**Background**

A warehouse operator brings shelves of goods to its pickers instead of sending pickers to the shelves. It needs a low mobile robot that drives under a standing shelf, lifts it, carries it, turns it and sets it down.

The shelves measure 1,000 x 1,000 mm and stand on corner feet, with 800 mm clear between them both ways. Their undersides are 320 mm above the floor. A code marks the middle of each underside; other codes mark the floor.

**Goals**

- Carry 500 kg, shelf included. Its centre of gravity may lie 50 mm off the middle and 1 m above the floor.
- Lift the feet at least 25 mm clear, within 4 s.
- Turn under a raised shelf while the shelf keeps its heading, and present any side of the shelf, a quarter turn taking at most 4 s.
- Travel at 1.3 m/s or more, loaded.
- Work at least 2 h between charges, and charge at a dock unaided.

**Constraints**

- Length at most 1,050 mm and width at most 760 mm. It must pass under the shelf, and turn within a 1,100 mm circle.
- Mass at most 180 kg.
- Dry indoor concrete, with dips of up to 10 mm over the robot's length.
- Stop within 2 m from full speed for a person ahead. Emergency stops within reach at both ends. Safety to ISO 3691-4.
- One person must be able to release a dead robot and push it away.
- 400 robots a year.
- The maker builds warehouse vehicles. It has sheet-metal, machining, welding, painting and assembly shops, and regular suppliers of castings, forgings, mouldings, rubber, electronics, drives and bearings.

**Design reasoning**

## What the shelf and the floor demand

I allow 150 kg for the robot, so 650 kg rolls: 650 × 9.81 = 6.4 kN. The shelf leaves 320 mm of height. I take 290 mm lowered and a 60 mm stroke, which gives 350 mm raised and feet 30 mm clear.

Both codes lie on the robot's axis, so its middle must stay open for one camera looking down and one looking up. That decides much of the lift and the turntable.

For stopping I choose 1 m/s². From 1.5 m/s that takes 1.5² / 2 = 1.13 m, plus about 0.45 m for 0.3 s of reaction. The two drive wheels must then hold 650 N.

## Main choices

| Question | Option | Verdict |
|---|---|---|
| Grip on an uneven floor | Six wheels on a rigid frame | A 10 mm dip can leave the drive wheels hanging |
| | Sprung drive wheels | Springs can press no harder than the empty robot weighs, 1.47 kN. At friction 0.4 that holds 590 N, short of 650 N |
| | **Rockers, each with a drive wheel and a rear caster** | Wheel load grows with payload |
| Lifting | One central screw | Stands where the cameras look |
| | Four linked screws | Leave the middle open, but the threads carry the full load all day |
| | **Crank, levers and four links** | One motor; nearly unloaded at both ends |
| Turning the shelf | Small central pivot | Blocks the upper camera |
| | **Slewing ring, 220 mm bore** | Camera looks through it |
| Large covers | Injection moulding | Very large tools for 400 sets a year |
| | **Vacuum forming** | Nose and tail share one tool |

## Keeping the drive wheels pressed down

Each rocker pivots 120 mm behind the drive axle, with its caster's swivel axis another 185 mm back. With a central load, the drive wheels carry 43%, the front casters 29% and the rear ones 28%. A load 50 mm to the rear puts about 1.6 kN on each drive wheel.

On a level floor, the worst case for grip is braking with the load forward and high. About 1.8 kN then remains on the drive wheels, which holds 0.4 × 1,800 = 720 N against 650 N. On a twisted floor one drive wheel can be left almost unloaded and slide, so braking there must be worked out before release. The front casters carry about 1.9 kN each and are rated for 450 kg, or 4.4 kN.

The rockers swing 3.5° each way onto rubber stops. That lets a drive wheel move 13 mm against the line of the casters.

Each 200 mm wheel has a 400 W servo motor and a 20:1 gearbox. At 143 rpm it runs at 1.5 m/s. Accelerating at 0.5 m/s² against 2% rolling resistance needs (325 + 128) / 2 × 0.1 = 23 Nm a wheel, which is the rating. Braking needs at most 33 Nm of the 60 Nm peak. On a twisted floor, with the load to one side, a drive wheel can carry 2.3 kN. With a side force of 0.4 of that, the 25 mm axle sees (2,300 × 25 + 920 × 100) / 1,534 = 97 MPa at its shoulder. The gearbox's bearings must be confirmed for this, and its shaft for fatigue at that notch.

## Lifting 5.3 kN with one crank

Payload and an estimated 36 kg of platform weigh 5.3 kN. A 30 mm crank pulls the front lever shaft through a connecting rod, and a tie rod makes the rear shaft follow. All levers are 75 mm long. Four links push the platform, and four 20 mm rods in ball bushings keep it on the axis.

At mid-stroke the crank needs about 5.3 kN × 30 mm = 160 Nm; the 300:1 reducer is rated at 260 Nm. The crank ends 9° and 12° from dead centre, so holding a raised shelf takes about 23 Nm. Its 164° take 3 s at 55°/s.

The rod carries up to 5.6 kN. It acts 31 mm from the reducer's flange, a tilt of 174 Nm against 400 Nm allowed. The crank pin is overhung and held only by its grip, so it has 0.06 mm of interference.

## Holding the shelf's heading

A 1 m square shelf of 500 kg has an inertia of 500 × 2 / 12 = 83 kg m². At 1 rad/s² that needs 83 Nm plus friction. A 200 W servo motor, a 50:1 reducer and a 20-tooth pinion on the 120-tooth ring give 150 Nm. A quarter turn at 45°/s takes 2.0 + 0.8 = 2.8 s.

The deck carries no electrics, so it turns endlessly without a slip ring. A guard under it stays in the hood's opening through the whole stroke, with a 3.7 mm gap round it. Deck and pad reach no further out than this guard, which is 529 mm across: a wider deck would come down to 4 mm above the hood and could crush fingers.

## Frame, materials and processes

Two 8 mm webs, 280 mm apart inside, run between the wheels and join the base plate, ribs and bulkheads. Bearing seats on the guide shelves and platform are machined after welding, because welding would move them.

| Family | Material | Process and what it asks |
|---|---|---|
| Frame plates | S355 | Laser-cut, welded, powder-coated; machining allowance at seats |
| Rockers, platform | S235 | Laser-cut, welded, bored, zinc-plated |
| Levers, links, rods | S355 | Laser-cut flat profiles, bored eyes |
| Crank | C45 | Laser-cut; all holes in one set-up |
| Pins, pinion | 42CrMo4 | Turned, hardened, ground; pinion hobbed |
| Wheels | C45 hub, TPU tread | Turned; tread moulded on |
| Brackets, trays | DC01 | 2 mm sheet, bent |
| Deck | 6061-T6 | Cut from plate, milled, anodised |
| Large covers | ABS | Vacuum-formed, 3 mm, router-trimmed |
| Lamp, button and scanner mouldings | ABS; PC lenses | Injection-moulded with draft |
| Bumpers | Polyurethane foam | Moulded, bonded to steel rails |
| Deck pad, buffers | NBR | Die-cut sheet |

Motors, reducers, slewing ring, casters, bearings, battery, drives, cameras, scanner and switches are bought.

## Power, stopping and cables

The 48 V, 18 Ah battery holds 864 Wh. At an estimated average of 250 W, 90% of that lasts 3.1 h. Two contacts in the tail charge it.

A scanner looks ahead through a slot in the nose. Together with the stop buttons and bumper strips, it acts on a safety relay. The drives brake first; after 1.7 s their torque is cut and the spring brakes close. A key in the tail opens both wheel brakes. If the battery is flat, a service pack on the charging contacts powers them.

Power and most stop cables run along the right tray, signals along the left. Slack loops reach the rockers and the platform.

## Building and servicing it

1. Weld, machine and coat the frame; fit front casters, floor units and ball bushings.
2. Pin the linkage to the platform on the bench, add the turning drive, and lower it in as one.
3. Fit the rockers, rear bulkheads, rear casters and wheels.
4. Slide the lift drive into the rod's bearing and bolt it down.
5. Add electronics, bumpers and battery, then hood, tail panel and deck.

A wheel comes 29 mm off its shaft and drops through the base plate. Fuses and plugs lie behind the tail panel.

## Check against the brief

| Target | Verdict |
|---|---|
| 500 kg, off-centre and high | Drives and casters suffice by calculation; the casters' rating to be confirmed, wheel shafts too; frame, wheel bearings and slewing ring to be tested |
| Feet 25 mm clear in 4 s | Met: 30 mm, 3 s |
| Turn under the shelf; quarter turn in 4 s | Met: endless, 2.8 s |
| 1.3 m/s | Met: 1.5 m/s |
| 2 h between charges, docking | To be tested; estimate 3.1 h |
| 1,050 x 760 mm, under 320 mm | Met: 950 x 720 x 290 mm |
| 1,100 mm turning circle | Met: about 990 mm |
| 180 kg | To be weighed; estimate 150 kg |
| 10 mm dips | Met along the robot: 13 mm; on a twisted floor a front caster can lift, and braking is still to be worked out |
| Stop within 2 m | Missed for a person who has fallen, as the scanner sits too high; otherwise to be tested, 1.6 m calculated on a level floor |
| Emergency stops at both ends | Fitted: one in the nose, one in the tail, 235 mm above the floor; reach under a carried shelf, which overhangs both ends, must be tried before release |
| ISO 3691-4 | Missed until the scanner sits lower and the rear overrun is solved; then to be tested |
| Release and push | Key fitted; pushing effort to be tested |
| 400 a year | Processes chosen for it; output to be tested |

I accept these weak spots, except where I say what must change:

- Both front casters are fixed to the frame. On a twisted floor one can lift, and the other then carries up to 2.6 kN at rest and 2 × 1.9 = 3.8 kN in braking. That would overload a 300 kg caster, or 2.9 kN. The 450 kg rating also leaves room for the robot's weight, which is still an estimate. The supplier must confirm it for a caster 100 mm high that swings within the base plate's 142 mm holes; if it swings wider, the frame plates round it must move too.
- The scanner looks 199 mm above the floor and can miss low objects. One of them may be a person who has fallen, so scanner and slot must sit lower; the height has to be worked out, and the motor bed may have to make room.
- Only a contact strip guards the rear, so the robot reverses at 0.1 m/s. With 0.3 s of reaction it still runs on 0.03 + 0.1² / 2 = 0.035 m, and the strip is only 14 mm deep. This stays open: it needs a deeper bumper, slower reversing or a proven faster reaction.
- The pad that carries the shelf is only 522 mm across. Braking at 1 m/s² shifts the load's line at most 50 + 680 / 9.81 = 119 mm off the middle, well inside the pad's 259 mm radius, but how steadily a shelf stands on it has to be tested. The manual lift button works only while held.
- Changing the battery means removing deck and hood.
- The lift's limit switches must have 35 mm bodies; longer ones would all but touch a guide rod's washer.

To the buyer: the model that follows doesn't yet have the lower scanner or a cure for the rear overrun. Both protect people, so the robot can't be released until these changes are made and tested.

design.py (build123d, millimetres) builds the pieces and their assembly, and ends with product, the parts list, where each made piece names the folder of its shop programs. Its other words: bodies: what moves as one, the first standing still; joins: how the copies of a body hold; joints: a tree, each at 0 in the pose drawn; stops: copies that meet at the end of a range; loops: pins that close a linkage; couples: gears, screws, belts and cables; rolls: how it runs on the floor; cables: drawn only; order: each copy with the way it comes from, and how far; show: about six seconds of the product at work; along: threaded on before the wire is fixed; carries: the load of its use; yearly: how many are made in a year; spec: the ratings, loads, sizes and flows of such a product; drives: what moves each axis; tools: tool points with their payload; tolerances: datums, sizes and fits that matter, by piece. Part 1 of 4:

FILE: design.py
"""Shelf-lifting warehouse robot, 950 x 720 x 290, for 500 kg. The nose points to -y; the deck turns about z."""

import functools
import math

from build123d import *


UP = (Align.CENTER, Align.CENTER, Align.MIN)
DOWN = (Align.CENTER, Align.CENTER, Align.MAX)
X, Y, Z = Vector(1, 0, 0), Vector(0, 1, 0), Vector(0, 0, 1)
SIDES = (1, -1)  # the robot's left, then its right
QUADS = ((1, -1), (-1, -1), (1, 1), (-1, 1))  # front left, front right, rear left, rear right
CLEAR = {3: 3.4, 4: 4.5, 5: 5.5, 6: 6.6, 8: 9, 10: 11}  # ISO 273 clearance holes
PITCH = {3: 0.5, 4: 0.7, 5: 0.8, 6: 1, 8: 1.25, 10: 1.5}
SINK = {5: 11.2, 6: 13.5, 8: 18}  # countersinks for ISO 10642
LEAD_IN = 0.5
PLAY, TIGHT = 0.04, 0.04  # taken off a journal; the interference of a bush or bearing ring

# ---- Skin: the same fore and aft
LENGTH, WIDTH, HEIGHT = 950, 720, 290
TOP, HEM, WALL, SEAM = 277, 66.5, 3, 0.5
BOND, BACK = 3.2, 5.7  # depths of the glue face and the back of what is bonded inside
SKIN_ROWS = [  # ties of the centre line, the hood's crease and the flank's edge, from the foot to the middle of the top
    ((0, 467, 20), (250, 417, 20), (339, 340, 20)),
    ((0, 465, 100), (255, 416, 100), (340, 335, 100)),
    ((0, 461, 170), (258, 412, 170), (341, 322, 170)),
    ((0, 436, 228), (262, 392, 230), (342, 304, 220)),
    ((0, 398, TOP), (272, 361, TOP), (344, 280, 254)),
    ((0, 349, TOP), (280, 316, TOP), (348, 236, 262)),
    ((0, 250, TOP), (293, 220, TOP), (350, 170, 263)),
    ((0, 120, TOP), (308, 110, TOP), (350, 85, 263)),
    ((0, 0, TOP), (311, 0, TOP), (350, 0, 263)),
]
HOOD_FULLNESS, FACET_CROWN = 0.58, 0.035
FLANK_X, FLANK_LEAN, FLANK_FLAT, FLANK_R = 356, 2, 215, 470
CORNER_VIEW = Plane((0, 0, 0), (5, 4, 0), (4, -5, 5))  # the seams of the front left quarter are cut along this normal
CROSS, LENS_PEAK = (259, -406, 184, 0), (270, -401, 158, 0)  # corners of the seams: x, y, z, radius
NOSE_SEAM = [(-60, -390, 272, 0), (110, -390, 272, 600), (218, -376, 271, 30), (246, -401, 222, 150)]
FLANK_SEAM = [(296, -363, 215, 300), (333, -290, 261, 110), (338, -160, 268, 1200), (338, 60, 268, 0)]
NOSE_FOOT, LENS_TIP, LENS_BROW = (72, -464, 38, 0), (108, -461, 38, 0), (198, -441, 120, 380)
LENS_CORNER = [(290, -382, 164, 60), (320, -353, 171, 20), (328, -350, 30, 0)]
OPENING_D = 536  # round the deck's guard
WINDOW, WINDOW_R, WINDOW_Z = (200, 66), 9, 181
LINING_T = 2.5  # wall of the mouldings behind the skin
LINER_R, LINER_SUNK = 450, 7.5  # the bowed face lies wholly behind the panel
LINER, LINER_Z, LINER_LAP, SLOT_DEPTH = (201, 66, 9), 178.5, (10, 6), 8  # behind the panel
SCAN_Z, SCAN_Y, SCAN_SLOT = 199, -446, (164, 13.5, 3)
VENT, VENT_PITCH, VENT_Z = (10, 2), 13, 91
BUTTON, BUTTON_R, BUTTON_PITCH, BUTTON_Z = (41, 22), 6, 66, 238
BUTTON_XS = (-BUTTON_PITCH, 0, BUTTON_PITCH)
BUTTON_GAP, BUTTON_LEDGE, BUTTON_DEPTH, BUTTON_TRAVEL = 0.6, 10, 19.5, 0.4  # behind the panel
CAP_WALL, CAP_FLANGE, CAP_CROWN, CAP_R = 1.6, 1.5, 0.8, 90
CAP_STEM, STEM_GRIP = 3.5, 0.2  # four ribs in the cap are crushed on the switch's stem
CAP_FOOT = BUTTON_LEDGE + 0.5 + CAP_FLANGE  # the flange floats under the ledge, so that it never presses the switch
BUTTON_HOLE = (*(size + 2 * BUTTON_GAP for size in BUTTON), BUTTON_R + BUTTON_GAP)
BUTTON_BOARD, BUTTON_SCREWS = (208, 28), [(x, 0) for x in (-97, -33, 33, 97)]
STOP_X, STOP_Z, STOP_HEAD, STOP_HOLE = 137, 235, 42, 22.5  # IEC 60947-5-1 panel hole
STOP_SEAT, STOP_TRAVEL = 9, 3
LABEL, LABEL_R, LABEL_Z, LABEL_T = (142, 49), 10, 105, 0.3
LAMP_X, LAMP_Z, LAMP_SUNK = 250, 102, 18  # the lamp board behind each lens
LAMP_BOARD, LAMP_WINDOW, LAMP_SCREWS = (92, 24), (72, 21), [(-41, 0), (41, 0)]
LAMP_TUB, LAMP_FLARE = (110, 44, 12), 15
LAMP_LAP = [(88, -462, HEM, 0), (255, -404, 197, 12), (320, -347, 179, 12), (333, -342, HEM, 0)]  # outline of the housing behind lens and brow
FLANK_STRIP, FLANK_STRIP_AT, PANEL_STRIP, PANEL_STRIP_Z = (360, 24), (333, 0, 270), (340, 28), 270
PORT, PORT_R, PORT_Z = (120, 36), 6, 115  # charging port in the tail
SWITCH_WINDOW, SWITCH_WINDOW_AT, SWITCH_WELL = (56, 94, 10), (167, 203), (60, 90, 10)  # isolator and brake release lie sunk in the tail
STRIP_SCREW_AT, LAMP_SCREW_AT, PANEL_EAR, PANEL_NUT_HOLE = (110, 267), (165, 121), 13, 7.5  # four screws hold the tail panel
PILOT, PILOT_BOSS = 2.3, 6.5  # for 2.9 tapping screws

# ---- Bumpers and skirts; a strip is a flat middle, then (angle, inside radius, flat) outward
BAND_Z, BAND_H, BAND_T = 28, 38, 3
BUMPER_T, GROOVE_Z, GROOVE, GROOVE_END = 12, 20, 11, 42
STRIP_T, STRIP_W = 14, 8  # the contact strip stands on the steel rail, and has switched before an obstacle meets the foam
RAIL = (6, [(6, 1003, 6), (44.5, 323, 0)])
RAIL_Y = LENGTH / 2 - STRIP_T
SKIRT = (2 * FLANK_FLAT, [(15, 497, 0)])
LEAD_HOLE = 8  # for the contact strip's lead and its end resistor

# ---- Deck
DECK_D, DECK_BORE, DECK_TOP, DECK_T, DECK_CHAMFER = 528.6, 273, 286, 12, 2.5  # flush with its guard, so that nothing comes down on the hood
DECK_HUB, DECK_RIM_T = 524, 5  # underside
GUARD_BORE, GUARD_FOOT = DECK_HUB + 0.6, 214  # a band under the deck never leaves the hood's opening, and passes it by less than a finger
PAD_D, PAD_BORE, PAD_CHAMFER, MAT_T = 522, 420, 2, 1
EYE_BOLTS = 396  # four M10 threads under the mat take lifting eyes
WELL_D, WELL_MOUTH, WELL_THROAT, WELL_DEPTH, WELL_T = 270, 208, 196, 38, 3
GLASS_D, GLASS_T, WELL_SCREWS = 60, 2, 92  # floor of the well

# ---- Frame
BASE_T, WALL_T, WEB_T, SHEET_T = 5, 5, 8, 2
FLOOR = BAND_Z + BASE_T
WEB_X, WEB_TOP, WEB_END = 140, 207, 415
WEB_OUT = WEB_X + WEB_T
BULKHEAD_Y, BULKHEAD_TOP = 228, 240  # its face toward the nearer end
OUTRIGGER_Y, OUTRIGGER_WAIST = 162, 60  # with the rear rib it carries the rockers' lugs; it dips under the rocker
STAY_W, STAY_SCREWS = 67, [(198, 50), (198, 85)]  # a rear bulkhead is screwed to its stay, over the rocker
NOTCH = (40, 124)  # width and top of the rocker's way through a rear bulkhead
CASTER_X, CASTER_Y, CASTER_H, CASTER_WELL = 220, 300, 100, 142
CASTER_D, CASTER_W, CASTER_TRAIL = 75, 52, 28  # twin crowned wheels scrub less than one flat tread
CASTER_PLATE, CASTER_STUDS, CASTER_STUD_L = 80, 60, 23
PAD_TOP, PAD_END = CASTER_H + WEB_T, 377
POST_AT, ANTENNA_AT = (175, 240), (162, 358)
SHELF_X, SHELF_Y, SHELF_WAIST = 213, 168, 168
SHELF_SEAT_Y, FACING = 110, 1  # seats of bearings are faced this deep after welding
BED_T, BED_RECESS, BED_SLIDE = 12, 2, 22  # the gearmotor slides along its recess into the spherical bearing
TOW_AT, TOW_HOLE = (165, 414), 22  # for a towing hook, at both ends
JIG_HOLE = 9  # locates a plate in the welding jig and holds it on the mill
DRIVE_AT, DRIVE_HOLES = (262, 168), (132, 56)  # servo drive on the inner face of a bulkhead
UNIT_AT, UNIT_HOLES, UNIT_FLANGE = (264, 177), (120, 56), 3.5  # electrical units on its outer face
TRAY_X, TRAY_W, TRAY_SCREW_Z, TRAY_SCREW_X = 300, 50, 230, 14

WHEEL_D, WHEEL_W, TRACK, TREAD_T = 200, 50, 580, 8
AXLE_Z, WHEEL_X = WHEEL_D / 2, (TRACK - WHEEL_W) / 2
AXLE_D, HUB_WEB, HUB_DISH, HUB_HOLES = 25, 24, 170, (112, 8, 25)
WHEEL_PULL = 29  # drawn this far off its shaft, a wheel drops through the base plate
ROCKER_X, ROCKER_T, ROCKER_R, ROCKER_TAIL, ROCKER_SWING = 243, 12, 54, 256, 3.5  # a wheel moves 13 each way against the casters
ROCKER_MID = ROCKER_X + ROCKER_T / 2
PIVOT_Y, PIVOT_Z, PIVOT_HUB, PIVOT_LENGTH, PIVOT_GAP = 120, 80, 36, 64, 68
REAR_CASTER_Y, REAR_WELL, TONGUE_Y, TONGUE_W = 305, 148, 190, 28
GEARBOX_T, GEARBOX_OFFSET, GEARBOX_PILOT, GEARBOX_BOLTS = 68, 55, 70, 88
RUBBER_T, BUMP, BUMP_YS, BUFFER_D = 10, (16, 40, 3), (-60, 200), 34
WASHER_D, WASHER_T = 34, 5
MOTOR_W, MOTOR_PILOT, MOTOR_BOLTS, MOTOR_SHAFT, MOTOR_L400, MOTOR_L200 = 60, 50, 70, 14, 135, 110  # 60 mm servo flange
KEYS = {14: (5, 2), 16: (5, 2), 25: (8, 3)}  # DIN 6885 width, and height over the shaft
KEY_PLAY = 0.3

# ---- Lift
STROKE, THROW, ROD_L, LINK_L, LEVER_L, LEG_ANGLE = 60, 30, 130, 136, 75, 80
PIN_D, BUSH_D, BUSH_L, BUSH_FLANGE, PIN_HEAD, PIN_HEAD_T = 20, 23, 20, 1.5, 24, 3
END_PLAY = 0.6  # under a retaining ring, for the welded forks
RING_GROOVE, RING_SLOT, RING_T, PIN_TIP = 19, 1.3, 1.2, 4  # DIN 471 20 x 1.2 and its groove
LINK_T, LEVER_T, FORK_GAP, EYE_R = 12, 8, 13, 18
FORK = FORK_GAP + 2 * LEVER_T
SHAFT_D, SHAFT_L, SHAFT_Z = 40, 276, 104
LUG_X, LUG_Y, LUG_Z = 115, 120, 210
SHAFT_YS = (-192, -192 + 2 * LUG_Y)
ROD_X = 65
TIE_X = ROD_X + FORK_GAP
SIDE_FLANGE, SIDE_FLANGE_T, SIDE_BOLTS, SIDE_L = 54, 5, 38, 30
CRANK_Y, CRANK_Z, CRANK_T, CRANK_R, CRANK_BORE, COLLAR_T = -310, 172, 20, 42, 28, 3
OUTPUT_FLANGE, CRANK_BOLTS, COUNTERBORE = 80, 63, (15, 9)  # six M8 hold 500 N m by friction; the lift needs 160
BALL_OD, BALL_W = 35, 16  # GE20 spherical bearing
CRANK_X = ROD_X - BALL_W / 2 - COLLAR_T - CRANK_T
REDUCER_X, REDUCER_L, REDUCER_D, REDUCER_FOOT, REDUCER_FOOT_T = 30, 130, 110, (112, 160), 14
FOOT_X = REDUCER_X - 60
FOOT_HOLES = [(FOOT_X + x, CRANK_Y + y) for x in (-40, 0, 40) for y in (-68, 68)]
BUFFER_BORE, SOCKET_D = 20.5, 20.4  # the rods float in their sockets until they are tightened, standing in their bushings
GUIDE_X, GUIDE_Y, GUIDE_D, GUIDE_SOCKET, GUIDE_ACCESS = 185, 140, 20, 3, 38
BUSHING_D, BUSHING_L, BUSHING_FLANGE, BUSHING_BOLTS = 32, 80, 54, 43  # LMF20L
BUSHING_TOP = WEB_TOP + 2 * WEB_T - FACING
PLATFORM_Z, PLATFORM_T, PLATFORM_EDGE = BUSHING_TOP + RUBBER_T, 10, 22
PLATFORM_TOP = PLATFORM_Z + PLATFORM_T
GUIDE_FOOT = BUSHING_TOP - BUSHING_L - STROKE - RUBBER_T
SWITCH_D, SWITCH_L, SWITCH_NUT_T, SWITCH_GAP = 12, 35, 4, 1.5  # M12 x 1 inductive switch; its nuts set the gap, and its short body ends clear of the guide rod's washer

# ---- Turning drive
MODULE, RING_TEETH, PINION_TEETH, BACKLASH = 3, 120, 20, 0.15
PINION_Y = MODULE * (RING_TEETH + PINION_TEETH) / 2
RING_BORE, RING_RACE, RING_H, RING_STEP, RING_BOLTS, DECK_BOLTS, DOWEL_D = 220, 288, 27, 6, 250, 322, 8
RING_Z, RING_SEAT = PLATFORM_TOP - FACING, (RING_BORE - 4, RING_RACE + 4)
PINION_W, PINION_BORE, PINION_RECESS, PINION_Z = 25, 16, (26, 6), RING_Z + RING_STEP
TURN_L, TURN_D, TURN_PILOT, TURN_BOLTS = 72, 62, 44, 60
HOME_R, HOME_ANGLE, HOME_SCREW_Y = 250, -58, -151  # the flag runs between the pinion's teeth and the guard

# ---- Electrics
BATTERY, BATTERY_Y, BATTERY_PLUG = (212, 164, 175), 339, (72, 163)
FOAM_D, FOAM_T, FOAM_FITTED, FOAM_X = 38, 6, 4.4, 80  # pads under the strap
STRAP_SCREWS = [(x, y) for x in (-124, 124) for y in (-11, 11)]
CAMERA_L, CAMERA_RING, CAMERA_HOLE, CAMERA_SCREW_X, CAMERA_FOOT_X = 60, 56, 62, 14, 48
FLOOR_CAMERA_DEPTH, SHELF_CAMERA_DEPTH = 70, 47
SCANNER_Y, SCANNER_W, SCANNER_Z, SCANNER_SCREW_X = -408, 60, SCAN_Z - 67, 14
SPEAKER_AT, SPEAKER_HOLES, SPEAKER_MOUTH = (0, -120), 54, 50
CONTACTORS_AT, PRECHARGE_AT, CHOPPER_AT, FLOOR_UNIT_HOLES = [(-66, 211), (-112, 211)], (-172, 197), (270, -150), 66
SWITCH_WALL_Y, ISOLATOR_Z, ISOLATOR_D, ISOLATOR_HOLES, RELEASE_Z = 392, 186, 42, 40, 228  # the wall's rear face is the floor of the well
FUSE_WALL_Y, FUSES_AT, FUSES_HOLES, FUSES_WINDOW = 355, (-192, 215), 70, (52, 32)  # behind the tail panel
HOOD_SOCKET_AT, HOOD_SOCKET_D, STOP_SOCKET_AT, SOCKET_FLANGE = (-192, 170), 22, (-158, 170), 3
BLOCK_Y, BLOCK_T, BLOCK_W, BLOCK_H, BLOCK_EAR, BLOCK_SCREW_X = 453, 20, 132, 100, 14, 76
CONTACT, CONTACT_T, CONTACT_X, CONTACT_SUNK, CONTACT_R = (48, 30), 6, 32, 5, 5
SLEEVE_D, SLEEVE_PROUD, TERMINAL_T, SPRING_WASHER_T = 10, 0.2, 1, 1.5  # a copper sleeve carries current and clamping force past the block
CONTROL_BOARD, BOARD_T, STANDOFF_H = (134, 84), 1.6, 10
PLUGS = {"safety": (-41, 33), "deck home": (-23, 33), "CAN out": (-11, 33), "hood": (5, 33), "CAN in": (26, 33), "lift limits": (41, 33), "speaker": (-40, -33)}  # on the control board
BUTTON_PLUG_X, LAMP_PLUG_X = 48, 26
POST_D, POST_STUD, GROMMET_D, GROMMET_T = 15, 20, 18, 2
POST_L = TOP - WALL - GROMMET_T - PAD_TOP


# ---- Patterns, outlines and places
def bolt_circle(d, count, start=0.0):
    return [(d / 2 * math.cos(a), d / 2 * math.sin(a)) for k in range(count) for a in [math.radians(start + 360 * k / count)]]


def grid(w, h, at=(0, 0)):
    return [(at[0] + sx * w / 2, at[1] + sy * h / 2) for sx, sy in QUADS]


def about(at, points):
    return [(at[0] + x, at[1] + y) for x, y in points]


def half_section(points):
    """The face that is revolved about z, from its (r, z) corners."""
    return Face(Wire.make_polygon([(r, 0, z) for r, z in points]))


def rounded(corners, grow=0.0):
    """A face from its (x, y) or (x, y, radius) corners, grown all round."""
    face = Face(Wire.make_polygon([c[:2] for c in corners]))
    for x, y, r in (c for c in corners if c[2:] and c[2]):
        face = face.fillet_2d(r, [face.vertices().sort_by_distance((x, y, 0))[0]])
    if grow:
        face = Face(face.outer_wire().offset_2d(grow))
    return face if face.normal_at().Z > 0 else -face


def oblong(w, h, r):
    return rounded([(x * w / 2, y * h / 2, r) for x, y in ((1, 1), (-1, 1), (-1, -1), (1, -1))])


def lozenge(length, r0, r1):
    """Two eyes, at the origin and at length along x, joined by their tangents."""
    s = (r0 - r1) / length
    c = math.sqrt(1 - s * s)
    a, b, d, e = (r0 * s, -r0 * c), (length + r1 * s, -r1 * c), (length + r1 * s, r1 * c), (r0 * s, r0 * c)
    return Face(Wire([Edge.make_line(a, b), Edge.make_three_point_arc(b, (length + r1, 0), d), Edge.make_line(d, e), Edge.make_three_point_arc(e, (-r0, 0), a)]))


def track(strip, thick, rise):
    """The right half of the line that runs rise above a bent strip's underside."""
    middle, legs = strip
    p, way, edges = Vector(0, rise), X, []
    for angle, radius, flat in [(0, 0, middle / 2), *legs]:
        if angle:
            centre = p + way.rotate(Axis.Z, 90) * (radius + thick - rise if angle > 0 else -radius - rise)
            half, end = (centre + (p - centre).rotate(Axis.Z, a) for a in (angle / 2, angle))
            edges.append(Edge.make_three_point_arc(p, half, end))
            p, way = end, way.rotate(Axis.Z, angle)
        if flat:
            edges.append(Edge.make_line(p, p + way * flat))
            p += way * flat
    return edges


def band(strip, thick, low=0.0, high=None):
    """A bent strip seen edge on, or the band between two lines that run beside it."""
    a, b = (track(strip, thick, rise) for rise in (low, thick if high is None else high))
    half = [*a, *b, Edge.make_line(a[-1] @ 1, b[-1] @ 1)]
    face = Face(Wire(half + [e.mirror(Plane.YZ) for e in half]))
    return face if face.normal_at().Z > 0 else -face


def hat(span, depth, foot):
    """A strip bent to a hat: its inside span and depth, and the flat of each foot."""
    return span - 2 * SHEET_T, [(90, SHEET_T, depth - 3 * SHEET_T), (-90, SHEET_T, foot)]


def gear(teeth, backlash):
    """The outline of an involute spur gear of 20 degrees, with a tooth on x."""
    r, involute = MODULE * teeth / 2, lambda a: math.tan(a) - a
    base, tip, root = r * math.cos(math.radians(20)), r + MODULE, r - 1.25 * MODULE

    def flank(radius, tooth, side):
        half = (math.pi * MODULE / 2 - backlash) / (2 * r) + involute(math.radians(20)) - involute(math.acos(min(base / radius, 1)))
        return Vector(radius, 0).rotate(Axis.Z, 360 * tooth / teeth + side * math.degrees(half))

    low, edges = max(base, root), []
    for k in range(teeth):
        for side in SIDES:
            edges.append(Edge.make_three_point_arc(*(flank(x, k, side) for x in (low, (low + r) / 2, r))))
            edges.append(Edge.make_three_point_arc(*(flank(x, k, side) for x in (r, (r + tip) / 2, tip))))
            if base > root:
                edges.append(Edge.make_line(flank(root, k, side), flank(base, k, side)))
        edges += [Edge.make_line(flank(tip, k, -1), flank(tip, k, 1)), Edge.make_line(flank(root, k, 1), flank(root, k + 1, -1))]
    return Face(Wire(edges))


def seat(d, t, both=False):
    """The section of a bore through a plate, with a lead-in on top or on both faces."""
    foot = [(d / 2 + LEAD_IN, 0), (d / 2, LEAD_IN)] if both else [(d / 2, 0)]
    return half_section([(0, 0), *foot, (d / 2, t - LEAD_IN), (d / 2 + LEAD_IN, t), (0, t)])


def seats(points, d, t, both=False):
    return [Solid.revolve(seat(d, t, both), 360, Axis.Z).moved(Location(p)) for p in points]


def key(d, z0, z1, play=0.0):
    """A parallel key on the +x side of a shaft, or with play its keyway."""
    w, high = KEYS[d]
    return Solid.make_box(d / 2 + high + play, w, z1 - z0, Plane((0, -w / 2, z0)))


def facing(point, way, x_way=None):
    return Plane(point, x_dir=x_way, z_dir=way).location


def across(x, at, angle=0.0, side=1):
    """A place on a transverse axis through at = (y, z), turned by angle from +y toward +z."""
    return facing((x, at.X, at.Y), X * side, Y.rotate(Axis.X, angle))


def upright(side, y, t):
    """A transverse plate whose sketch shows (x, z), about its middle plane y."""
    return facing((0, y + side * t / 2, 0), Y * -side, X * side)


# ---- The lift's linkage in (y, z)
def meet(a, ra, b, rb):
    """The point ra from a and rb from b that lies left of the way from a to b."""
    way, d = (b - a).normalized(), (b - a).length
    along = (d * d + ra * ra - rb * rb) / (2 * d)
    return a + way * along + way.rotate(Axis.Z, 90) * math.sqrt(ra * ra - along * along)


def heading(a, b):
    return math.degrees(math.atan2(b.Y - a.Y, b.X - a.X))


def linkage(lift):
    """Arm tip, leg tip and crank pin of the front levers at that lift."""
    arm = meet(Vector(-LUG_Y, LUG_Z + lift), LINK_L, SHAFTS[0], LEVER_L)
    leg = SHAFTS[0] + (arm - SHAFTS[0]).rotate(Axis.Z, LEG_ANGLE)
    return arm, leg, meet(CRANK, THROW, leg, ROD_L)


AXLE, PIVOT, WHEEL_MOTOR = Vector(0, AXLE_Z), Vector(PIVOT_Y, PIVOT_Z), Vector(-GEARBOX_OFFSET, AXLE_Z)
CRANK, SHAFTS, SPAN = Vector(CRANK_Y, CRANK_Z), [Vector(y, SHAFT_Z) for y in SHAFT_YS], Vector(2 * LUG_Y, 0)
ARM, LEG, CRANK_PIN = linkage(0)
ARMS, LEGS, LUGS = (ARM, ARM + SPAN), (LEG, LEG + SPAN), (Vector(-LUG_Y, LUG_Z), Vector(LUG_Y, LUG_Z))
ARM_ANGLE, CRANK_ANGLE = heading(SHAFTS[0], ARM), heading(CRANK, CRANK_PIN)
CRANK_SWING = heading(CRANK, linkage(STROKE)[2]) - CRANK_ANGLE
LIMITS = [linkage(lift)[0] + SPAN for lift in (0, STROKE)]  # where the rear arm's pin stands at each end


# ---- The skin, and the covers that are cut from it
def arch(column, t):
    """A point on one of the three long lines of the skin; t counts ties from the nose's foot to the tail's."""
    half = [Vector(*row[column]) for row in SKIN_ROWS]
    ties = [Vector(p.X, -p.Y, p.Z) for p in half] + half[-2::-1]
    ties = [ties[0] * 2 - ties[1], *ties, ties[-1] * 2 - ties[-2]]
    k = min(max(int(t), 0), len(ties) - 4)
    t -= k
    shares = ((1 - t) ** 3, 3 * t**3 - 6 * t**2 + 4, -3 * t**3 + 3 * t**2 + 3 * t + 1, t**3)
    return sum((p * (w / 6) for p, w in zip(ties[k:], shares)), Vector())


def hood_point(u, t):
    """Nose, top and tail: u runs from one crease (-1) to the other (1)."""
    middle, crease = arch(0, t), arch(1, t)
    p = middle + (crease - middle) * ((1 - HOOD_FULLNESS) * u**2 + HOOD_FULLNESS * u**4)
    return Vector(u * crease.X, p.Y, p.Z)


def facet_point(u, t):
    """The crowned facet from the crease (0) to the flank's edge (1)."""
    crease, edge = arch(1, t), arch(2, t)
    out = (edge - crease).cross(arch(1, t + 0.01) + arch(2, t + 0.01) - crease - edge).normalized()
    return crease + (edge - crease) * u + out * ((edge - crease).length * FACET_CROWN * 4 * u * (1 - u))


def normal(surface, u, t):
    return (surface(u + 0.001, t) - surface(u - 0.001, t)).cross(surface(u, t + 0.001) - surface(u, t - 0.001)).normalized()


def on_nose(x, z):
    """The plane that touches the nose at x and z."""
    low, high = 0, 5
    while high - low > 1e-6:
        t = (low + high) / 2
        u = x / arch(1, t).X
        low, high = (t, high) if hood_point(u, t).Z < z else (low, t)
    out = normal(hood_point, u, t)
    return Plane(hood_point(u, t), Z.cross(out), out)


@functools.cache
def skin(depth=0.0):
    """The whole body as one solid, or what lies depth under its surface."""
    stations = [k / 2 for k in range(4 * len(SKIN_ROWS) - 3)]
    foot = SKIN_ROWS[0][0][2]

    def rib(points, side=1, x=None):
        points = [Vector(side * (x or p.X), p.Y, p.Z if 0 < k < len(points) - 1 else foot) for k, p in enumerate(points)]
        return Edge.make_spline(points, parameters=stations)

    def sunk(surface, u):
        return [surface(u, t) - normal(surface, u, t) * depth for t in stations]

    def plan(z):
        x, ys = FLANK_X - depth - (z - HEM) * math.tan(math.radians(FLANK_LEAN)), range(-480, 481, 30)
        flanks = [Edge.make_spline([Vector(s * (x - max(abs(y) - FLANK_FLAT, 0) ** 2 / (2 * FLANK_R)), y, z) for y in ys], parameters=list(ys)) for s in SIDES]
        return Wire([*flanks, *(Edge.make_line(flanks[0] @ k, flanks[1] @ k) for k in (0, 1))])

    crease = []
    for t in stations:
        a, b = normal(hood_point, 1, t), normal(facet_point, 0, t)
        crease.append(hood_point(1, t) - (a + b) * (depth / (1 + a.dot(b))))
    facet = [crease, *(sunk(facet_point, u) for u in (0.45, 0.9, 1.35))]
    ends = [rib(facet[-1], side, FLANK_X + 30) for side in SIDES]
    lofts = [[rib(crease, -1), *(rib(sunk(hood_point, k / 5)) for k in range(-4, 5)), rib(crease)]]
    for side, end in zip(SIDES, ends):
        lofts += [[rib(row, side) for row in facet], [rib(facet[-1], side), end]]
    faces = [Shell.make_loft([Wire([e]) for e in ribs]).face() for ribs in lofts]
    sills = [Edge.make_line(e @ 0, e @ 1) for e in ends]
    bottom = Face(Wire(sills + [e for f in faces for e in f.edges() if abs((e @ 0.5).Z - foot) < 0.01]))
    arches = Solid(Shell([*faces, bottom, *(Face(Wire(pair)) for pair in zip(ends, sills))])).fix()
    return (arches & Solid.make_loft([plan(foot + 10), plan(TOP + 20)], ruled=True)).solid()


WINDOW_VIEW, BUTTON_VIEW, STOP_VIEW = on_nose(0, WINDOW_Z), on_nose(0, BUTTON_Z), on_nose(STOP_X, STOP_Z)
VENT_AT = WINDOW_VIEW.to_local_coords(on_nose(0, VENT_Z).origin).Y
PORT_VIEW = Plane(on_nose(0, PORT_Z).origin, X, -Y)
SWITCH_VIEW = on_nose(-SWITCH_WINDOW_AT[0], SWITCH_WINDOW_AT[1])
STRIP_SCREW_VIEWS, LAMP_SCREW_VIEWS = ([on_nose(s * x, z) for s in SIDES] for x, z in (STRIP_SCREW_AT, LAMP_SCREW_AT))
PANEL_SCREW_VIEWS = STRIP_SCREW_VIEWS + LAMP_SCREW_VIEWS
LINER_VIEW, SLOT_VIEW = Plane((0, 10 - LENGTH / 2, LINER_Z), X, -Y), Plane((0, SCAN_Y, SCAN_Z), X, -Y)
LAMP_TOUCH = on_nose(LAMP_X, LAMP_Z)
LAMP_VIEW = Plane(LAMP_TOUCH.origin, LAMP_TOUCH.x_dir, LAMP_TOUCH.x_dir.cross(Z)).offset(-LAMP_SUNK)
FLANK_STRIP_VIEW, PANEL_STRIP_VIEW = Plane(FLANK_STRIP_AT, Y, Z.rotate(Axis.Y, 20)), on_nose(0, PANEL_STRIP_Z)
LABEL_VIEW = Plane((FLANK_X - (LABEL_Z - HEM) * math.tan(math.radians(FLANK_LEAN)), 0, LABEL_Z), Y, X.rotate(Axis.Y, -FLANK_LEAN))
ZONES = {  # the front left quarter, shared out between the covers
    "top": [*NOSE_SEAM, CROSS, *FLANK_SEAM, (-60, 60, TOP, 0)],
    "panel": [*NOSE_SEAM, CROSS, NOSE_FOOT, (-60, -464, 38, 0)],
    "flank": [*LENS_CORNER[::-1], LENS_PEAK, CROSS, *FLANK_SEAM, (FLANK_X, 60, 30, 0)],
    "lens": [LENS_TIP, LENS_BROW, LENS_PEAK, *LENS_CORNER],
    "brow": [NOSE_FOOT, CROSS, LENS_PEAK, LENS_BROW, LENS_TIP],
}


def outline_in(view, corners, grow=0.0):
    return rounded([(*tuple(view.to_local_coords(Vector(*c[:3])))[:2], c[3]) for c in corners], grow)


def zone_outline(name, grow=-SEAM / 2):
    return outline_in(CORNER_VIEW, ZONES[name], grow)


def zone(name, grow=-SEAM / 2, mirrors=()):
    """The room that a cover may take above the hem."""
    prism = Solid.extrude(CORNER_VIEW * zone_outline(name, grow), CORNER_VIEW.z_dir * 700)
    room = prism & Solid.make_box(WIDTH, LENGTH, HEIGHT, Plane((0, -LENGTH, HEM)))
    for plane in mirrors:
        room += room.mirror(plane)
    return room


@functools.cache
def cover(name, *mirrors):
    return (zone(name, mirrors=mirrors) & skin()) - skin(WALL)


def make_top_shell():
    with BuildPart() as p:
        add(cover("top", Plane.YZ, Plane.XZ))
        with BuildSketch(Plane.XY.offset(TOP)):
            Circle(OPENING_D / 2)
            with Locations(*grid(2 * POST_AT[0], 2 * POST_AT[1])):
                Circle(CLEAR[6] / 2)
        extrude(amount=2 * WALL, both=True, mode=Mode.SUBTRACT)
    return p.part


def make_flank():
    with BuildPart() as p:
        add(cover("flank", Plane.XZ))
    return p.part


def make_nose_panel():
    with BuildPart() as p:
        add(cover("panel", Plane.YZ))
        with BuildSketch(WINDOW_VIEW):
            RectangleRounded(*WINDOW, WINDOW_R)
            with Locations((-VENT_PITCH / 2, VENT_AT), (VENT_PITCH / 2, VENT_AT)):
                SlotOverall(*VENT)
        extrude(amount=30, both=True, mode=Mode.SUBTRACT)
        with BuildSketch(BUTTON_VIEW):
            with Locations(*((x, 0) for x in BUTTON_XS)):
                RectangleRounded(*BUTTON_HOLE)
        extrude(amount=15, both=True, mode=Mode.SUBTRACT)
        with Locations(STOP_VIEW):
            Cylinder(STOP_HOLE / 2, 20, mode=Mode.SUBTRACT)
    return p.part


def make_tail_panel():
    with BuildPart() as p:
        add(cover("panel", Plane.YZ))
        with BuildSketch(PORT_VIEW):
            RectangleRounded(*PORT, PORT_R)
        extrude(amount=15, both=True, mode=Mode.SUBTRACT)
        with BuildSketch(SWITCH_VIEW):
            RectangleRounded(*SWITCH_WINDOW)
        extrude(amount=20, both=True, mode=Mode.SUBTRACT)
        with Locations(STOP_VIEW):
            Cylinder(STOP_HOLE / 2, 20, mode=Mode.SUBTRACT)
        with Locations(*PANEL_SCREW_VIEWS):
            Cylinder(CLEAR[4] / 2, 10, mode=Mode.SUBTRACT)
    return p.part


def inlay_room(name):
    """All that lies over the back of a lens or brow, which is rebated for the bead of glue."""
    return (zone(name) - skin(WALL)) - ((zone(name, 1) - zone(name, -2.5)) & skin(WALL / 2))


def right_hand(piece):
    with BuildPart() as p:
        add(piece)
        mirror(about=Plane.YZ, mode=Mode.REPLACE)
    return p.part


@functools.cache
def make_left_lens():
    with BuildPart() as p:
        add(inlay_room("lens"))
        add(skin(), mode=Mode.INTERSECT)
    return p.part


def make_right_lens():
    return right_hand(make_left_lens())


@functools.cache
def make_left_brow():
    with BuildPart() as p:
        add(inlay_room("brow"))
        add(skin(), mode=Mode.INTERSECT)
    return p.part


def make_right_brow():
    return right_hand(make_left_brow())


# ---- Mouldings that are bonded behind the skin. Each is its room, which its back bounds, cut to the glue face, less its hollow
def lining(view, outline):
    return Solid.extrude(view.offset(-70) * outline, view.z_dir * 90) - skin(BACK)


def behind(view):
    return Plane(view.origin, view.x_dir, -view.z_dir)


def tub(view, size, depth, draft, grow=0.0):
    """A block of (width, height, corner radius), grown all round, that narrows from the view's plane to that depth."""
    with BuildPart() as p:
        with BuildSketch(behind(view)):
            RectangleRounded(size[0] + 2 * grow, size[1] + 2 * grow, size[2] + grow)
        extrude(amount=depth, taper=draft)
    return p.part


def nut_spot(view, screw):
    """Where a screw of the tail panel passes through a lining, in the lining's view."""
    return tuple(view.to_local_coords(screw.offset(-(BOND + BACK) / 2).origin))[:2]


def bonded(room, hollow):
    with BuildPart() as p:
        add(room)
        add(skin(BOND), mode=Mode.INTERSECT)
        if hollow:
            add(hollow, mode=Mode.SUBTRACT)
    return p.part


def lamp_housing_form():
    """A plate that laps behind panel, flank, brow and lens, with a tub whose floor carries the lamp board."""
    mouth = LAMP_VIEW.offset(LAMP_SUNK)
    with BuildSketch() as lap:
        add(outline_in(LAMP_VIEW, LAMP_LAP))
        with Locations(nut_spot(LAMP_VIEW, LAMP_SCREW_VIEWS[0])):
            Circle(PANEL_EAR)
            Circle(PANEL_NUT_HOLE / 2 + 0.5, mode=Mode.SUBTRACT)
    with BuildPart() as room:
        add(lining(LAMP_VIEW, lap.face()))
        add(tub(mouth, LAMP_TUB, LAMP_SUNK, LAMP_FLARE, LINING_T))
        with Locations(LAMP_VIEW):
            Box(*LAMP_WINDOW, 2 * LINING_T, align=UP, mode=Mode.SUBTRACT)
            with Locations(*LAMP_SCREWS):
                Hole(PILOT / 2, 10)
    with BuildPart() as hollow:
        add(tub(mouth, LAMP_TUB, LAMP_SUNK - LINING_T, LAMP_FLARE))
        with Locations(LAMP_VIEW):
            with Locations(*LAMP_SCREWS):
                Cone(PILOT_BOSS / 2 + 0.2, PILOT_BOSS / 2, 8.5, align=UP, mode=Mode.SUBTRACT)
    return room.part, hollow.part


@functools.cache
def make_left_lamp_housing():
    return bonded(*lamp_housing_form())


def make_right_lamp_housing():
    return right_hand(make_left_lamp_housing())


def scanner_liner_form():
    """The bowed black face in the nose's window; the scanner's slot runs level through it, and narrows to less than a finger."""
    def bow(depth):
        return Solid.make_cylinder(LINER_R - depth, 200, Plane(WINDOW_VIEW.location * Location((0, 100, -LINER_SUNK - LINER_R), (90, 0, 0))))

    with BuildPart() as room:
        add(lining(LINER_VIEW, oblong(*(size + 2 * lap for size, lap in zip(LINER, LINER_LAP)), LINER[2])))
        add(tub(LINER_VIEW, LINER, 46, 2, LINING_T) - bow(LINING_T))
        add(tub(SLOT_VIEW, SCAN_SLOT, 30, 3, LINING_T - 0.4) - bow(SLOT_DEPTH))
    with BuildPart() as hollow:
        add(tub(LINER_VIEW, LINER, 46, 2) - bow(0))
        add(tub(SLOT_VIEW, SCAN_SLOT, 30, 4))
    return room.part, hollow.part


def make_scanner_liner():
    return bonded(*scanner_liner_form())


def button_frame_form():
    """Three collars guide the caps and stop their flanges; four bosses carry the board."""
    with BuildPart() as bosses:
        with Locations(BUTTON_VIEW.offset(-BUTTON_DEPTH)):
            with Locations(*BUTTON_SCREWS):
                Cone(PILOT_BOSS / 2 - 0.3, PILOT_BOSS / 2, BUTTON_DEPTH, align=UP)
                Cone(PILOT / 2 + 0.05, PILOT / 2 - 0.15, BUTTON_DEPTH, align=UP, mode=Mode.SUBTRACT)
    with BuildPart() as room:
        add(lining(BUTTON_VIEW, oblong(BUTTON_BOARD[0], BUTTON_BOARD[1] + 6, 6)))
        add(bosses.part)
        for x in BUTTON_XS:
            place = Plane(BUTTON_VIEW * Pos(x, 0))
            add(tub(place, (*BUTTON, BUTTON_R), BUTTON_LEDGE, 1, LINING_T))
            add(tub(behind(place.offset(-BUTTON_LEDGE)), (*BUTTON, BUTTON_R), BUTTON_LEDGE, 1, BUTTON_GAP), mode=Mode.SUBTRACT)
    return room.part, None


def make_button_frame():
    return bonded(*button_frame_form())


def flank_strip_form():
    return lining(FLANK_STRIP_VIEW, oblong(*FLANK_STRIP, 3)), None


def make_flank_strip():  # laps behind the seam between top shell and flank
    return bonded(*flank_strip_form())


def panel_strip_form():
    with BuildSketch() as lap:
        RectangleRounded(*PANEL_STRIP, 3)
        with Locations(*(nut_spot(PANEL_STRIP_VIEW, screw) for screw in STRIP_SCREW_VIEWS)):
            Circle(PANEL_NUT_HOLE / 2, mode=Mode.SUBTRACT)
    return lining(PANEL_STRIP_VIEW, lap.face()), None


def make_panel_strip():  # laps behind the seam between top shell and panel
    return bonded(*panel_strip_form())


def cap_body(inset=0.0):
    """The crowned block of a button cap, or what lies inset inside it."""
    with BuildPart() as p:
        add(tub(behind(Plane.XY.offset(-CAP_FOOT)), (*BUTTON, BUTTON_R), CAP_FOOT + 2, 1, -inset))
        with Locations((0, 0, CAP_CROWN - CAP_R)):
            Cylinder(CAP_R - inset, 60, rotation=(0, 90, 0), mode=Mode.INTERSECT)
        fillet(p.faces().sort_by(Axis.Z)[-1].edges(), 1 if not inset else 0.5)
    return p.part


def make_button_cap():
    with BuildPart() as p:
        add(cap_body())
        with BuildSketch(Plane.XY.offset(-CAP_FOOT)):
            RectangleRounded(*(size + 2 * CAP_FLANGE for size in BUTTON), BUTTON_R + CAP_FLANGE)
        extrude(amount=CAP_FLANGE)
        add(cap_body(CAP_WALL), mode=Mode.SUBTRACT)
        with Locations((0, 0, -CAP_FOOT)):  # socket for the switch's stem
            Cone(2.9, 3.1, CAP_FOOT, align=UP)
            Cone(1.6, 1.45, CAP_FOOT - 1, align=UP, mode=Mode.SUBTRACT)
        with BuildSketch(Plane.XY.offset(-CAP_FOOT)):
            Circle((CAP_STEM + STEM_GRIP) / 2)
            with PolarLocations((CAP_STEM - STEM_GRIP) / 2 + 0.5, 4):
                Circle(0.5, mode=Mode.SUBTRACT)
        extrude(amount=3, mode=Mode.SUBTRACT)
    return p.part


def make_stop_seat():  # gives the stop button's nut a flat face
    with BuildPart() as p:
        with Locations(STOP_VIEW):
            Cylinder(18, STOP_SEAT, align=DOWN)
            Cylinder(STOP_HOLE / 2, STOP_SEAT, align=DOWN, mode=Mode.SUBTRACT)
        add(skin(BOND), mode=Mode.INTERSECT)
    return p.part


def make_switch_well():  # leads from the tail's window to the switch wall
    floor = Plane((SWITCH_VIEW.origin.X, -SWITCH_WALL_Y - 1, SWITCH_WINDOW_AT[1] - 1), X, -Y)
    with BuildPart() as p:
        add(Solid.extrude(floor * oblong(SWITCH_WELL[0] + 16, SWITCH_WELL[1] + 4, 3), -Y * 70) - skin(BACK))
        with BuildSketch(floor):
            RectangleRounded(*(size + 4 for size in SWITCH_WELL[:2]), SWITCH_WELL[2] + 2)
        extrude(amount=70)
        with BuildSketch(floor):
            RectangleRounded(*SWITCH_WELL)
        extrude(amount=70, mode=Mode.SUBTRACT)
        add(skin(BOND), mode=Mode.INTERSECT)
    return p.part


def make_number_label():
    with BuildPart() as p:
        with BuildSketch():
            RectangleRounded(*LABEL, LABEL_R)
        extrude(amount=LABEL_T)
    return p.part


GROOVE_RUN = (RAIL[0], [RAIL[1][0], (GROOVE_END, *RAIL[1][1][1:])])
LEAD_FLAT = track(RAIL, BAND_T, 0)[2]
LEAD_HOLES = [facing((s * (LEAD_FLAT @ 0.5).X, (LEAD_FLAT @ 0.5).Y, GROOVE_Z), (-Y).rotate(Axis.Z, s * RAIL[1][0][0])) for s in SIDES]


def groove_band(width, low, high):
    """A round-ended band along the bumper, between two rises above its rail."""
    end = track(GROOVE_RUN, BAND_T, low)[-1]
    with BuildPart() as p:
        with Locations((0, 0, GROOVE_Z - width / 2)):
            add(Solid.extrude(band(GROOVE_RUN, BAND_T, low, high), Z * width))
        with Locations(facing(end @ 1 + Z * GROOVE_Z, Z.cross(end % 1))):
            tip = Cylinder(width / 2 - 0.01, high - low - 0.2, align=UP)
        mirror(tip, about=Plane.YZ)
    return p.part


def make_bumper():
    groove = groove_band(GROOVE, -BUMPER_T - 1, 1)
    with BuildPart() as p:
        extrude(band(RAIL, BAND_T, -BUMPER_T, 0), amount=BAND_H)
        add(groove, mode=Mode.SUBTRACT)
    return p.part


def make_contact_strip():
    with BuildPart() as p:
        extrude(band(GROOVE_RUN, BAND_T, -STRIP_T, 0), amount=STRIP_W / 2, both=True)
        nose = track(GROOVE_RUN, BAND_T, -STRIP_T)
        fillet([e for e in p.edges() if abs((e @ 0.5).Z) > 3 and Wire(nose).distance_to((abs((e @ 0.5).X), (e @ 0.5).Y, 0)) < 0.01], 3.5)
    return p.part


def make_bumper_rail():
    with BuildPart() as p:
        extrude(band(RAIL, BAND_T), amount=BAND_H)
        with Locations(*LEAD_HOLES):
            Hole(LEAD_HOLE / 2, 2 * BAND_T)
    return p.part


def make_skirt():
    with BuildPart() as p:
        extrude(band(SKIRT, BAND_T), amount=BAND_H)
    return p.part


# ---- Deck, from its underside up
DECK_HOLES = bolt_circle(DECK_BOLTS, 8, 22.5)
HOME_AT = bolt_circle(2 * HOME_R, 1, HOME_ANGLE)[0]
DECK_TAPS = {5: [HOME_AT], 10: bolt_circle(EYE_BOLTS, 4, 45)}


def make_deck():
    rim = DECK_T - DECK_RIM_T
    with BuildPart() as p:
        revolve(half_section([(DECK_BORE / 2, 0), (DECK_HUB / 2, 0), (DECK_HUB / 2, rim), (DECK_D / 2, rim),
                              (DECK_D / 2, DECK_T - DECK_CHAMFER), (DECK_D / 2 - DECK_CHAMFER, DECK_T), (DECK_BORE / 2, DECK_T)]), Axis.Z)
        with Locations(Plane.XY.offset(DECK_T)):
            with Locations(*DECK_HOLES):
                CounterSinkHole(CLEAR[8] / 2, SINK[8] / 2, counter_sink_angle=90)
            for size, points in DECK_TAPS.items():
                with Locations(*points):
                    Hole(size / 2)
    return p.part


def washer(d, bore, t):
    with BuildPart() as p:
        Cylinder(d / 2, t, align=UP)
        Hole(bore / 2)
    return p.part


def make_deck_guard():
    return washer(GUARD_BORE + 2 * SHEET_T, GUARD_BORE, DECK_TOP - DECK_RIM_T - GUARD_FOOT)


def make_deck_pad():
    with BuildPart() as p:
        add(washer(PAD_D, PAD_BORE, HEIGHT - DECK_TOP))
        chamfer(p.edges().group_by(Axis.Z)[-1].sort_by(SortBy.RADIUS)[-1], PAD_CHAMFER)
    return p.part


def make_screw_mat():
    return washer(PAD_BORE - 1, DECK_BORE, MAT_T)


WELL_H = DECK_TOP + MAT_T - PLATFORM_TOP
WELL_FLOOR = WELL_H - WELL_DEPTH
WELL_HOLES = bolt_circle(WELL_SCREWS, 4, 45)


def make_camera_well():
    mouth, throat, bore, under = WELL_MOUTH / 2, WELL_THROAT / 2, GLASS_D / 2 + 0.2, WELL_FLOOR - WELL_T
    section = rounded([(bore - 3, under), (throat + 1, under, 15), (throat + WELL_T, WELL_H - 7), (mouth + 1, WELL_H - WELL_T), (WELL_D / 2, WELL_H - WELL_T),
                       (WELL_D / 2, WELL_H), (mouth, WELL_H), (throat, WELL_H - 6), (throat - 2, WELL_FLOOR, 12), (bore, WELL_FLOOR),
                       (bore, WELL_FLOOR - GLASS_T), (bore - 3, WELL_FLOOR - GLASS_T)])
    with BuildPart() as p:
        revolve(Plane.XZ * section, Axis.Z)
        with Locations(*WELL_HOLES):
            Cone(4.5, 4.7, under, align=UP)
            Hole(CLEAR[4] / 2, WELL_H)
    return p.part


# ---- Frame: a weldment of cut plates
GUIDES = grid(2 * GUIDE_X, 2 * GUIDE_Y)
CAMERA_FEET = [(s * CAMERA_FOOT_X, 0) for s in SIDES]
FLOOR_UNIT_SCREWS = [(x, y + s * FLOOR_UNIT_HOLES / 2) for x, y in (*CONTACTORS_AT, CHOPPER_AT) for s in SIDES]
PRECHARGE_SCREWS = about(PRECHARGE_AT, [(-10, -18), (10, 18)])
BLOCK_SCREWS = [(s * BLOCK_SCREW_X, BLOCK_Y - BLOCK_T / 2) for s in SIDES]
SPEAKER_SCREWS = grid(SPEAKER_HOLES, SPEAKER_HOLES, SPEAKER_AT)
BASE_TAPS = {4: SPEAKER_SCREWS + PRECHARGE_SCREWS, 5: CAMERA_FEET + FLOOR_UNIT_SCREWS + BLOCK_SCREWS + about((0, BATTERY_Y), STRAP_SCREWS)}
CASTER_SPOTS = [(s * x, y) for x, y in ((CASTER_X, -CASTER_Y), (ROCKER_MID, REAR_CASTER_Y)) for s in SIDES]

def make_base_plate():
    front = [e.moved(Pos(0, -RAIL_Y)) for e in track(RAIL, BAND_T, BAND_T)]
    side = [e.moved(Pos(WIDTH / 2, 0) * Rot(0, 0, 90)).mirror(Plane.XZ) for e in track(SKIRT, BAND_T, BAND_T)]
    quarter = [*front, *side, Edge.make_line(front[-1] @ 1, side[-1] @ 1)]
    half = quarter + [e.mirror(Plane.XZ) for e in quarter]
    with BuildPart() as p:
        with BuildSketch():
            add(Face(Wire(half + [e.mirror(Plane.YZ) for e in half])))
            for spots, d in ((CASTER_SPOTS[:2], CASTER_WELL), (CASTER_SPOTS[2:], REAR_WELL), (grid(2 * TOW_AT[0], 2 * TOW_AT[1]), TOW_HOLE)):
                with Locations(*spots):
                    Circle(d / 2, mode=Mode.SUBTRACT)
            for x, length in ((TRACK / 2, WHEEL_D - 20), (TRACK / 2 + WHEEL_PULL, WHEEL_D + 6)):
                with Locations((x, 0), (-x, 0)):
                    RectangleRounded(WHEEL_W + 6, length, 4, mode=Mode.SUBTRACT)
            with Locations(*GUIDES):
                Circle(GUIDE_ACCESS / 2, mode=Mode.SUBTRACT)
            with Locations((0, BATTERY_Y)):  # closed by the battery's tray
                RectangleRounded(190, 130, 20, mode=Mode.SUBTRACT)
            Circle(CAMERA_HOLE / 2, mode=Mode.SUBTRACT)
            with Locations(SPEAKER_AT):
                Circle(SPEAKER_MOUTH / 2, mode=Mode.SUBTRACT)
            for size, points in BASE_TAPS.items():
                with Locations(*points):
                    Circle(size / 2, mode=Mode.SUBTRACT)
        extrude(amount=BASE_T)
    return p.part


WEB_SEATS = [(y, SHAFT_Z) for y in SHAFT_YS]
WEB_TAPS = [p for at in WEB_SEATS for p in about(at, bolt_circle(SIDE_BOLTS, 4, 45))]


def make_web():
    half = [(WEB_END, FLOOR), (WEB_END, 60, 10), (PAD_END + 5, PAD_TOP, 5), (BULKHEAD_Y + 12, PAD_TOP, 5), (BULKHEAD_Y + 2, 145, 10), (SHELF_Y + 8, WEB_TOP, 5)]
    with BuildPart() as p:
        with BuildSketch():
            add(rounded(half + [(-c[0], *c[1:]) for c in half[::-1]]))
            with Locations((-GEARBOX_OFFSET, 123)):
                RectangleRounded(84, 138, 12, mode=Mode.SUBTRACT)
            with Locations((-CASTER_Y, 68), (CASTER_Y, 68)):
                SlotOverall(110, 30, mode=Mode.SUBTRACT)
            with Locations((197, 90), (55, 168)):
                Circle(22, mode=Mode.SUBTRACT)
            with Locations(*((at.X, at.Y) for at in LIMITS)):
                Circle(SWITCH_D / 2 + 0.25, mode=Mode.SUBTRACT)
            with Locations(*WEB_TAPS):
                Circle(2.5, mode=Mode.SUBTRACT)
        extrude(amount=WEB_T)
        add(seats(WEB_SEATS, PIN_D, WEB_T, both=True), mode=Mode.SUBTRACT)
    return p.part


def make_cross_rib():
    with BuildPart() as p:
        with BuildSketch():
            with Locations((0, (FLOOR + PAD_TOP - BED_T) / 2)):
                Rectangle(2 * WEB_X, PAD_TOP - BED_T - FLOOR)
                with GridLocations(130, 0, 2, 1):
                    SlotOverall(90, 26, mode=Mode.SUBTRACT)
        extrude(amount=WALL_T)
    return p.part


BULKHEAD_TAPS = {4: grid(*DRIVE_HOLES, DRIVE_AT) + grid(*UNIT_HOLES, UNIT_AT), 5: [(TRAY_X + s * TRAY_SCREW_X, TRAY_SCREW_Z) for s in SIDES]}


LEDGE = WIDTH / 2 - BAND_T - 0.5, BAND_Z + BAND_H  # takes the flank's hem when someone leans on the hood
BULKHEAD = [(WEB_OUT, FLOOR), (LEDGE[0], FLOOR), LEDGE, (349, LEDGE[1]), (341, BULKHEAD_TOP, 6), (186, BULKHEAD_TOP, 6), (186, 180, 10), (WEB_OUT, 140)]
REAR_BULKHEAD_TAPS = {**BULKHEAD_TAPS, 6: STAY_SCREWS}


def make_bulkhead():
    with BuildPart() as p:
        with BuildSketch():
            add(rounded(BULKHEAD))
            with Locations((255, 66)):
                SlotOverall(130, 34, mode=Mode.SUBTRACT)
            for size, points in BULKHEAD_TAPS.items():
                with Locations(*points):
                    Circle(size / 2, mode=Mode.SUBTRACT)
        extrude(amount=WALL_T)
    return p.part


def make_rear_bulkhead():
    with BuildPart() as p:
        with BuildSketch():
            add(rounded(BULKHEAD))
            with Locations((ROCKER_MID, 0)):
                RectangleRounded(NOTCH[0], 2 * NOTCH[1], 5, mode=Mode.SUBTRACT)
            with Locations((308, 82)):
                Circle(24, mode=Mode.SUBTRACT)
            for size, points in REAR_BULKHEAD_TAPS.items():
                with Locations(*points):
                    Circle(size / 2, mode=Mode.SUBTRACT)
        extrude(amount=WALL_T)
    return p.part


LUG_XS = (ROCKER_MID - PIVOT_GAP / 2 - LEVER_T, ROCKER_MID + PIVOT_GAP / 2)


def make_outrigger():
    inner, outer = (x + LEVER_T for x in LUG_XS)
    with BuildPart() as p:
        with BuildSketch():
            add(rounded([(WEB_OUT, FLOOR), (outer + 5, FLOOR), (outer + 5, PIVOT_Z, 3), (outer - 18, PIVOT_Z, 10), (ROCKER_MID + 12, OUTRIGGER_WAIST, 10),
                         (ROCKER_MID - 12, OUTRIGGER_WAIST, 10), (inner, CASTER_H, 10), (WEB_OUT, CASTER_H)]))
        extrude(amount=WEB_T)
    return p.part


def make_stay():
    with BuildPart() as p:
        with BuildSketch():
            with Locations((WEB_OUT, FLOOR)):
                Rectangle(STAY_W, CASTER_H - FLOOR, align=Align.MIN)
            with Locations(*STAY_SCREWS):
                Circle(CLEAR[6] / 2, mode=Mode.SUBTRACT)
        extrude(amount=WALL_T)
    return p.part


def make_post_pad():
    with BuildPart() as p:
        with BuildSketch():
            add(rounded([(WEB_OUT, BULKHEAD_Y), (POST_AT[0] + 14, BULKHEAD_Y), (POST_AT[0] + 14, POST_AT[1] + 14, 10), (WEB_OUT, POST_AT[1] + 30)]))
            with Locations(POST_AT):
                Circle(4, mode=Mode.SUBTRACT)
        extrude(amount=WEB_T)
    return p.part


ISOLATOR_AT, RELEASE_AT = (SWITCH_WINDOW_AT[0], ISOLATOR_Z), (SWITCH_WINDOW_AT[0], RELEASE_Z)
ISOLATOR_SCREWS = grid(ISOLATOR_HOLES, ISOLATOR_HOLES)
FUSES_SCREWS = [(s * FUSES_HOLES / 2, 0) for s in SIDES]


def make_switch_wall():
    x, z = SWITCH_WINDOW_AT
    with BuildPart() as p:
        with BuildSketch():
            add(rounded([(WEB_OUT, FLOOR), (185, FLOOR), (185, 130, 10), (x + 32, z - 50, 10), (x + 32, z + 46, 12), (x - 32, z + 46, 12), (x - 32, z - 50, 10), (WEB_OUT, 130, 10)]))
            for points, d in (([ISOLATOR_AT], ISOLATOR_D + 1), ([RELEASE_AT], STOP_HOLE), (about(ISOLATOR_AT, ISOLATOR_SCREWS), 4)):
                with Locations(*points):
                    Circle(d / 2, mode=Mode.SUBTRACT)
        extrude(amount=WALL_T)
    return p.part


def make_fuse_wall():
    x, z = FUSES_AT
    with BuildPart() as p:
        with BuildSketch():
            add(rounded([(-WEB_OUT, FLOOR), (-182, FLOOR), (-182, 125, 10), (x - 44, 175, 10), (x - 44, z + 27, 6), (-WEB_OUT + 4, z + 27, 6), (-WEB_OUT + 4, 150, 10), (-WEB_OUT, 130, 10)]))
            with Locations(FUSES_AT):
                RectangleRounded(*FUSES_WINDOW, 3, mode=Mode.SUBTRACT)
            for points, d in (([HOOD_SOCKET_AT], HOOD_SOCKET_D + 0.5), ([STOP_SOCKET_AT], SWITCH_D + 0.5), (about(FUSES_AT, FUSES_SCREWS), 4)):
                with Locations(*points):
                    Circle(d / 2, mode=Mode.SUBTRACT)
        extrude(amount=WALL_T)
    return p.part


PAD_TAPS = about((-CASTER_X, -CASTER_Y), [POST_AT, ANTENNA_AT])
GUSSET_W = 97


def make_caster_pad():
    x0, y0, y1 = WEB_OUT - CASTER_X, BULKHEAD_Y - CASTER_Y, PAD_END - CASTER_Y
    with BuildPart() as p:
        with BuildSketch():
            add(rounded([(x0, y0), (55, y0), (55, 45, 10), (x0 + GUSSET_W + 3, y1, 5), (x0, y1)]))
            with GridLocations(CASTER_STUDS, CASTER_STUDS, 2, 2):
                Circle(CLEAR[8] / 2, mode=Mode.SUBTRACT)
            with Locations(*PAD_TAPS):
                Circle(4, mode=Mode.SUBTRACT)
        extrude(amount=WEB_T)
    return p.part


def make_gusset():
    with BuildPart() as p:
        with BuildSketch():
            with Locations((WEB_OUT, FLOOR)):
                Rectangle(GUSSET_W, CASTER_H - FLOOR, align=Align.MIN)
        extrude(amount=WALL_T)
    return p.part


SHELF_SEATS = [(GUIDE_X, s * GUIDE_Y) for s in SIDES]
BUSHING_HOLES = bolt_circle(BUSHING_BOLTS, 4, 45)
SHELF_CLAMPS = [(172, s * 100) for s in SIDES]
SHELF_TAPS = [p for at in SHELF_SEATS for p in about(at, BUSHING_HOLES)]


def make_guide_shelf():
    half = [(WEB_X, SHELF_Y), (SHELF_X, SHELF_Y, SHELF_X - GUIDE_X), (SHELF_X, GUIDE_Y - 30, 15), (SHELF_WAIST, GUIDE_Y - 70, 15)]
    with BuildPart() as p:
        with BuildSketch():
            add(rounded(half + [(c[0], -c[1], *c[2:]) for c in half[::-1]]))
            with Locations(*SHELF_CLAMPS):
                Circle(JIG_HOLE / 2, mode=Mode.SUBTRACT)
            with Locations(*SHELF_TAPS):
                Circle(2.5, mode=Mode.SUBTRACT)
        extrude(amount=WEB_T)
        with BuildSketch(Plane.XY.offset(WEB_T)):
            with Locations(*SHELF_SEATS):
                Rectangle(100, 2 * (GUIDE_Y - SHELF_SEAT_Y))
        extrude(amount=-FACING, mode=Mode.SUBTRACT)
        add(seats(SHELF_SEATS, BUSHING_D, WEB_T - FACING), mode=Mode.SUBTRACT)
    return p.part


SCANNER_FEET = [(s * CAMERA_FOOT_X, SCANNER_Y) for s in SIDES]
BED_CLAMPS = grid(248, 116, (0, -303))
RECESS, RECESS_AT = (REDUCER_FOOT[0] + BED_SLIDE + 0.4, REDUCER_FOOT[1] + 0.4, 10.2), (FOOT_X - BED_SLIDE / 2, CRANK_Y)


def make_motor_bed():
    half = [(WEB_X, WALL_T - BULKHEAD_Y), (WEB_X, -PAD_END), (110, -402, 10), (60, -432, 10)]
    with BuildPart() as p:
        with BuildSketch():
            add(rounded(half + [(-c[0], *c[1:]) for c in half[::-1]]))
            with Locations((78, CRANK_Y)):
                RectangleRounded(70, 100, 20, mode=Mode.SUBTRACT)
            with Locations(*BED_CLAMPS):
                Circle(JIG_HOLE / 2, mode=Mode.SUBTRACT)
            with Locations(*FOOT_HOLES):
                Circle(5, mode=Mode.SUBTRACT)
            with Locations(*SCANNER_FEET):
                Circle(2.5, mode=Mode.SUBTRACT)
        extrude(amount=BED_T)
        with BuildSketch(Plane.XY.offset(BED_T)):
            with Locations(RECESS_AT):
                RectangleRounded(*RECESS)
        extrude(amount=-BED_RECESS, mode=Mode.SUBTRACT)
    return p.part
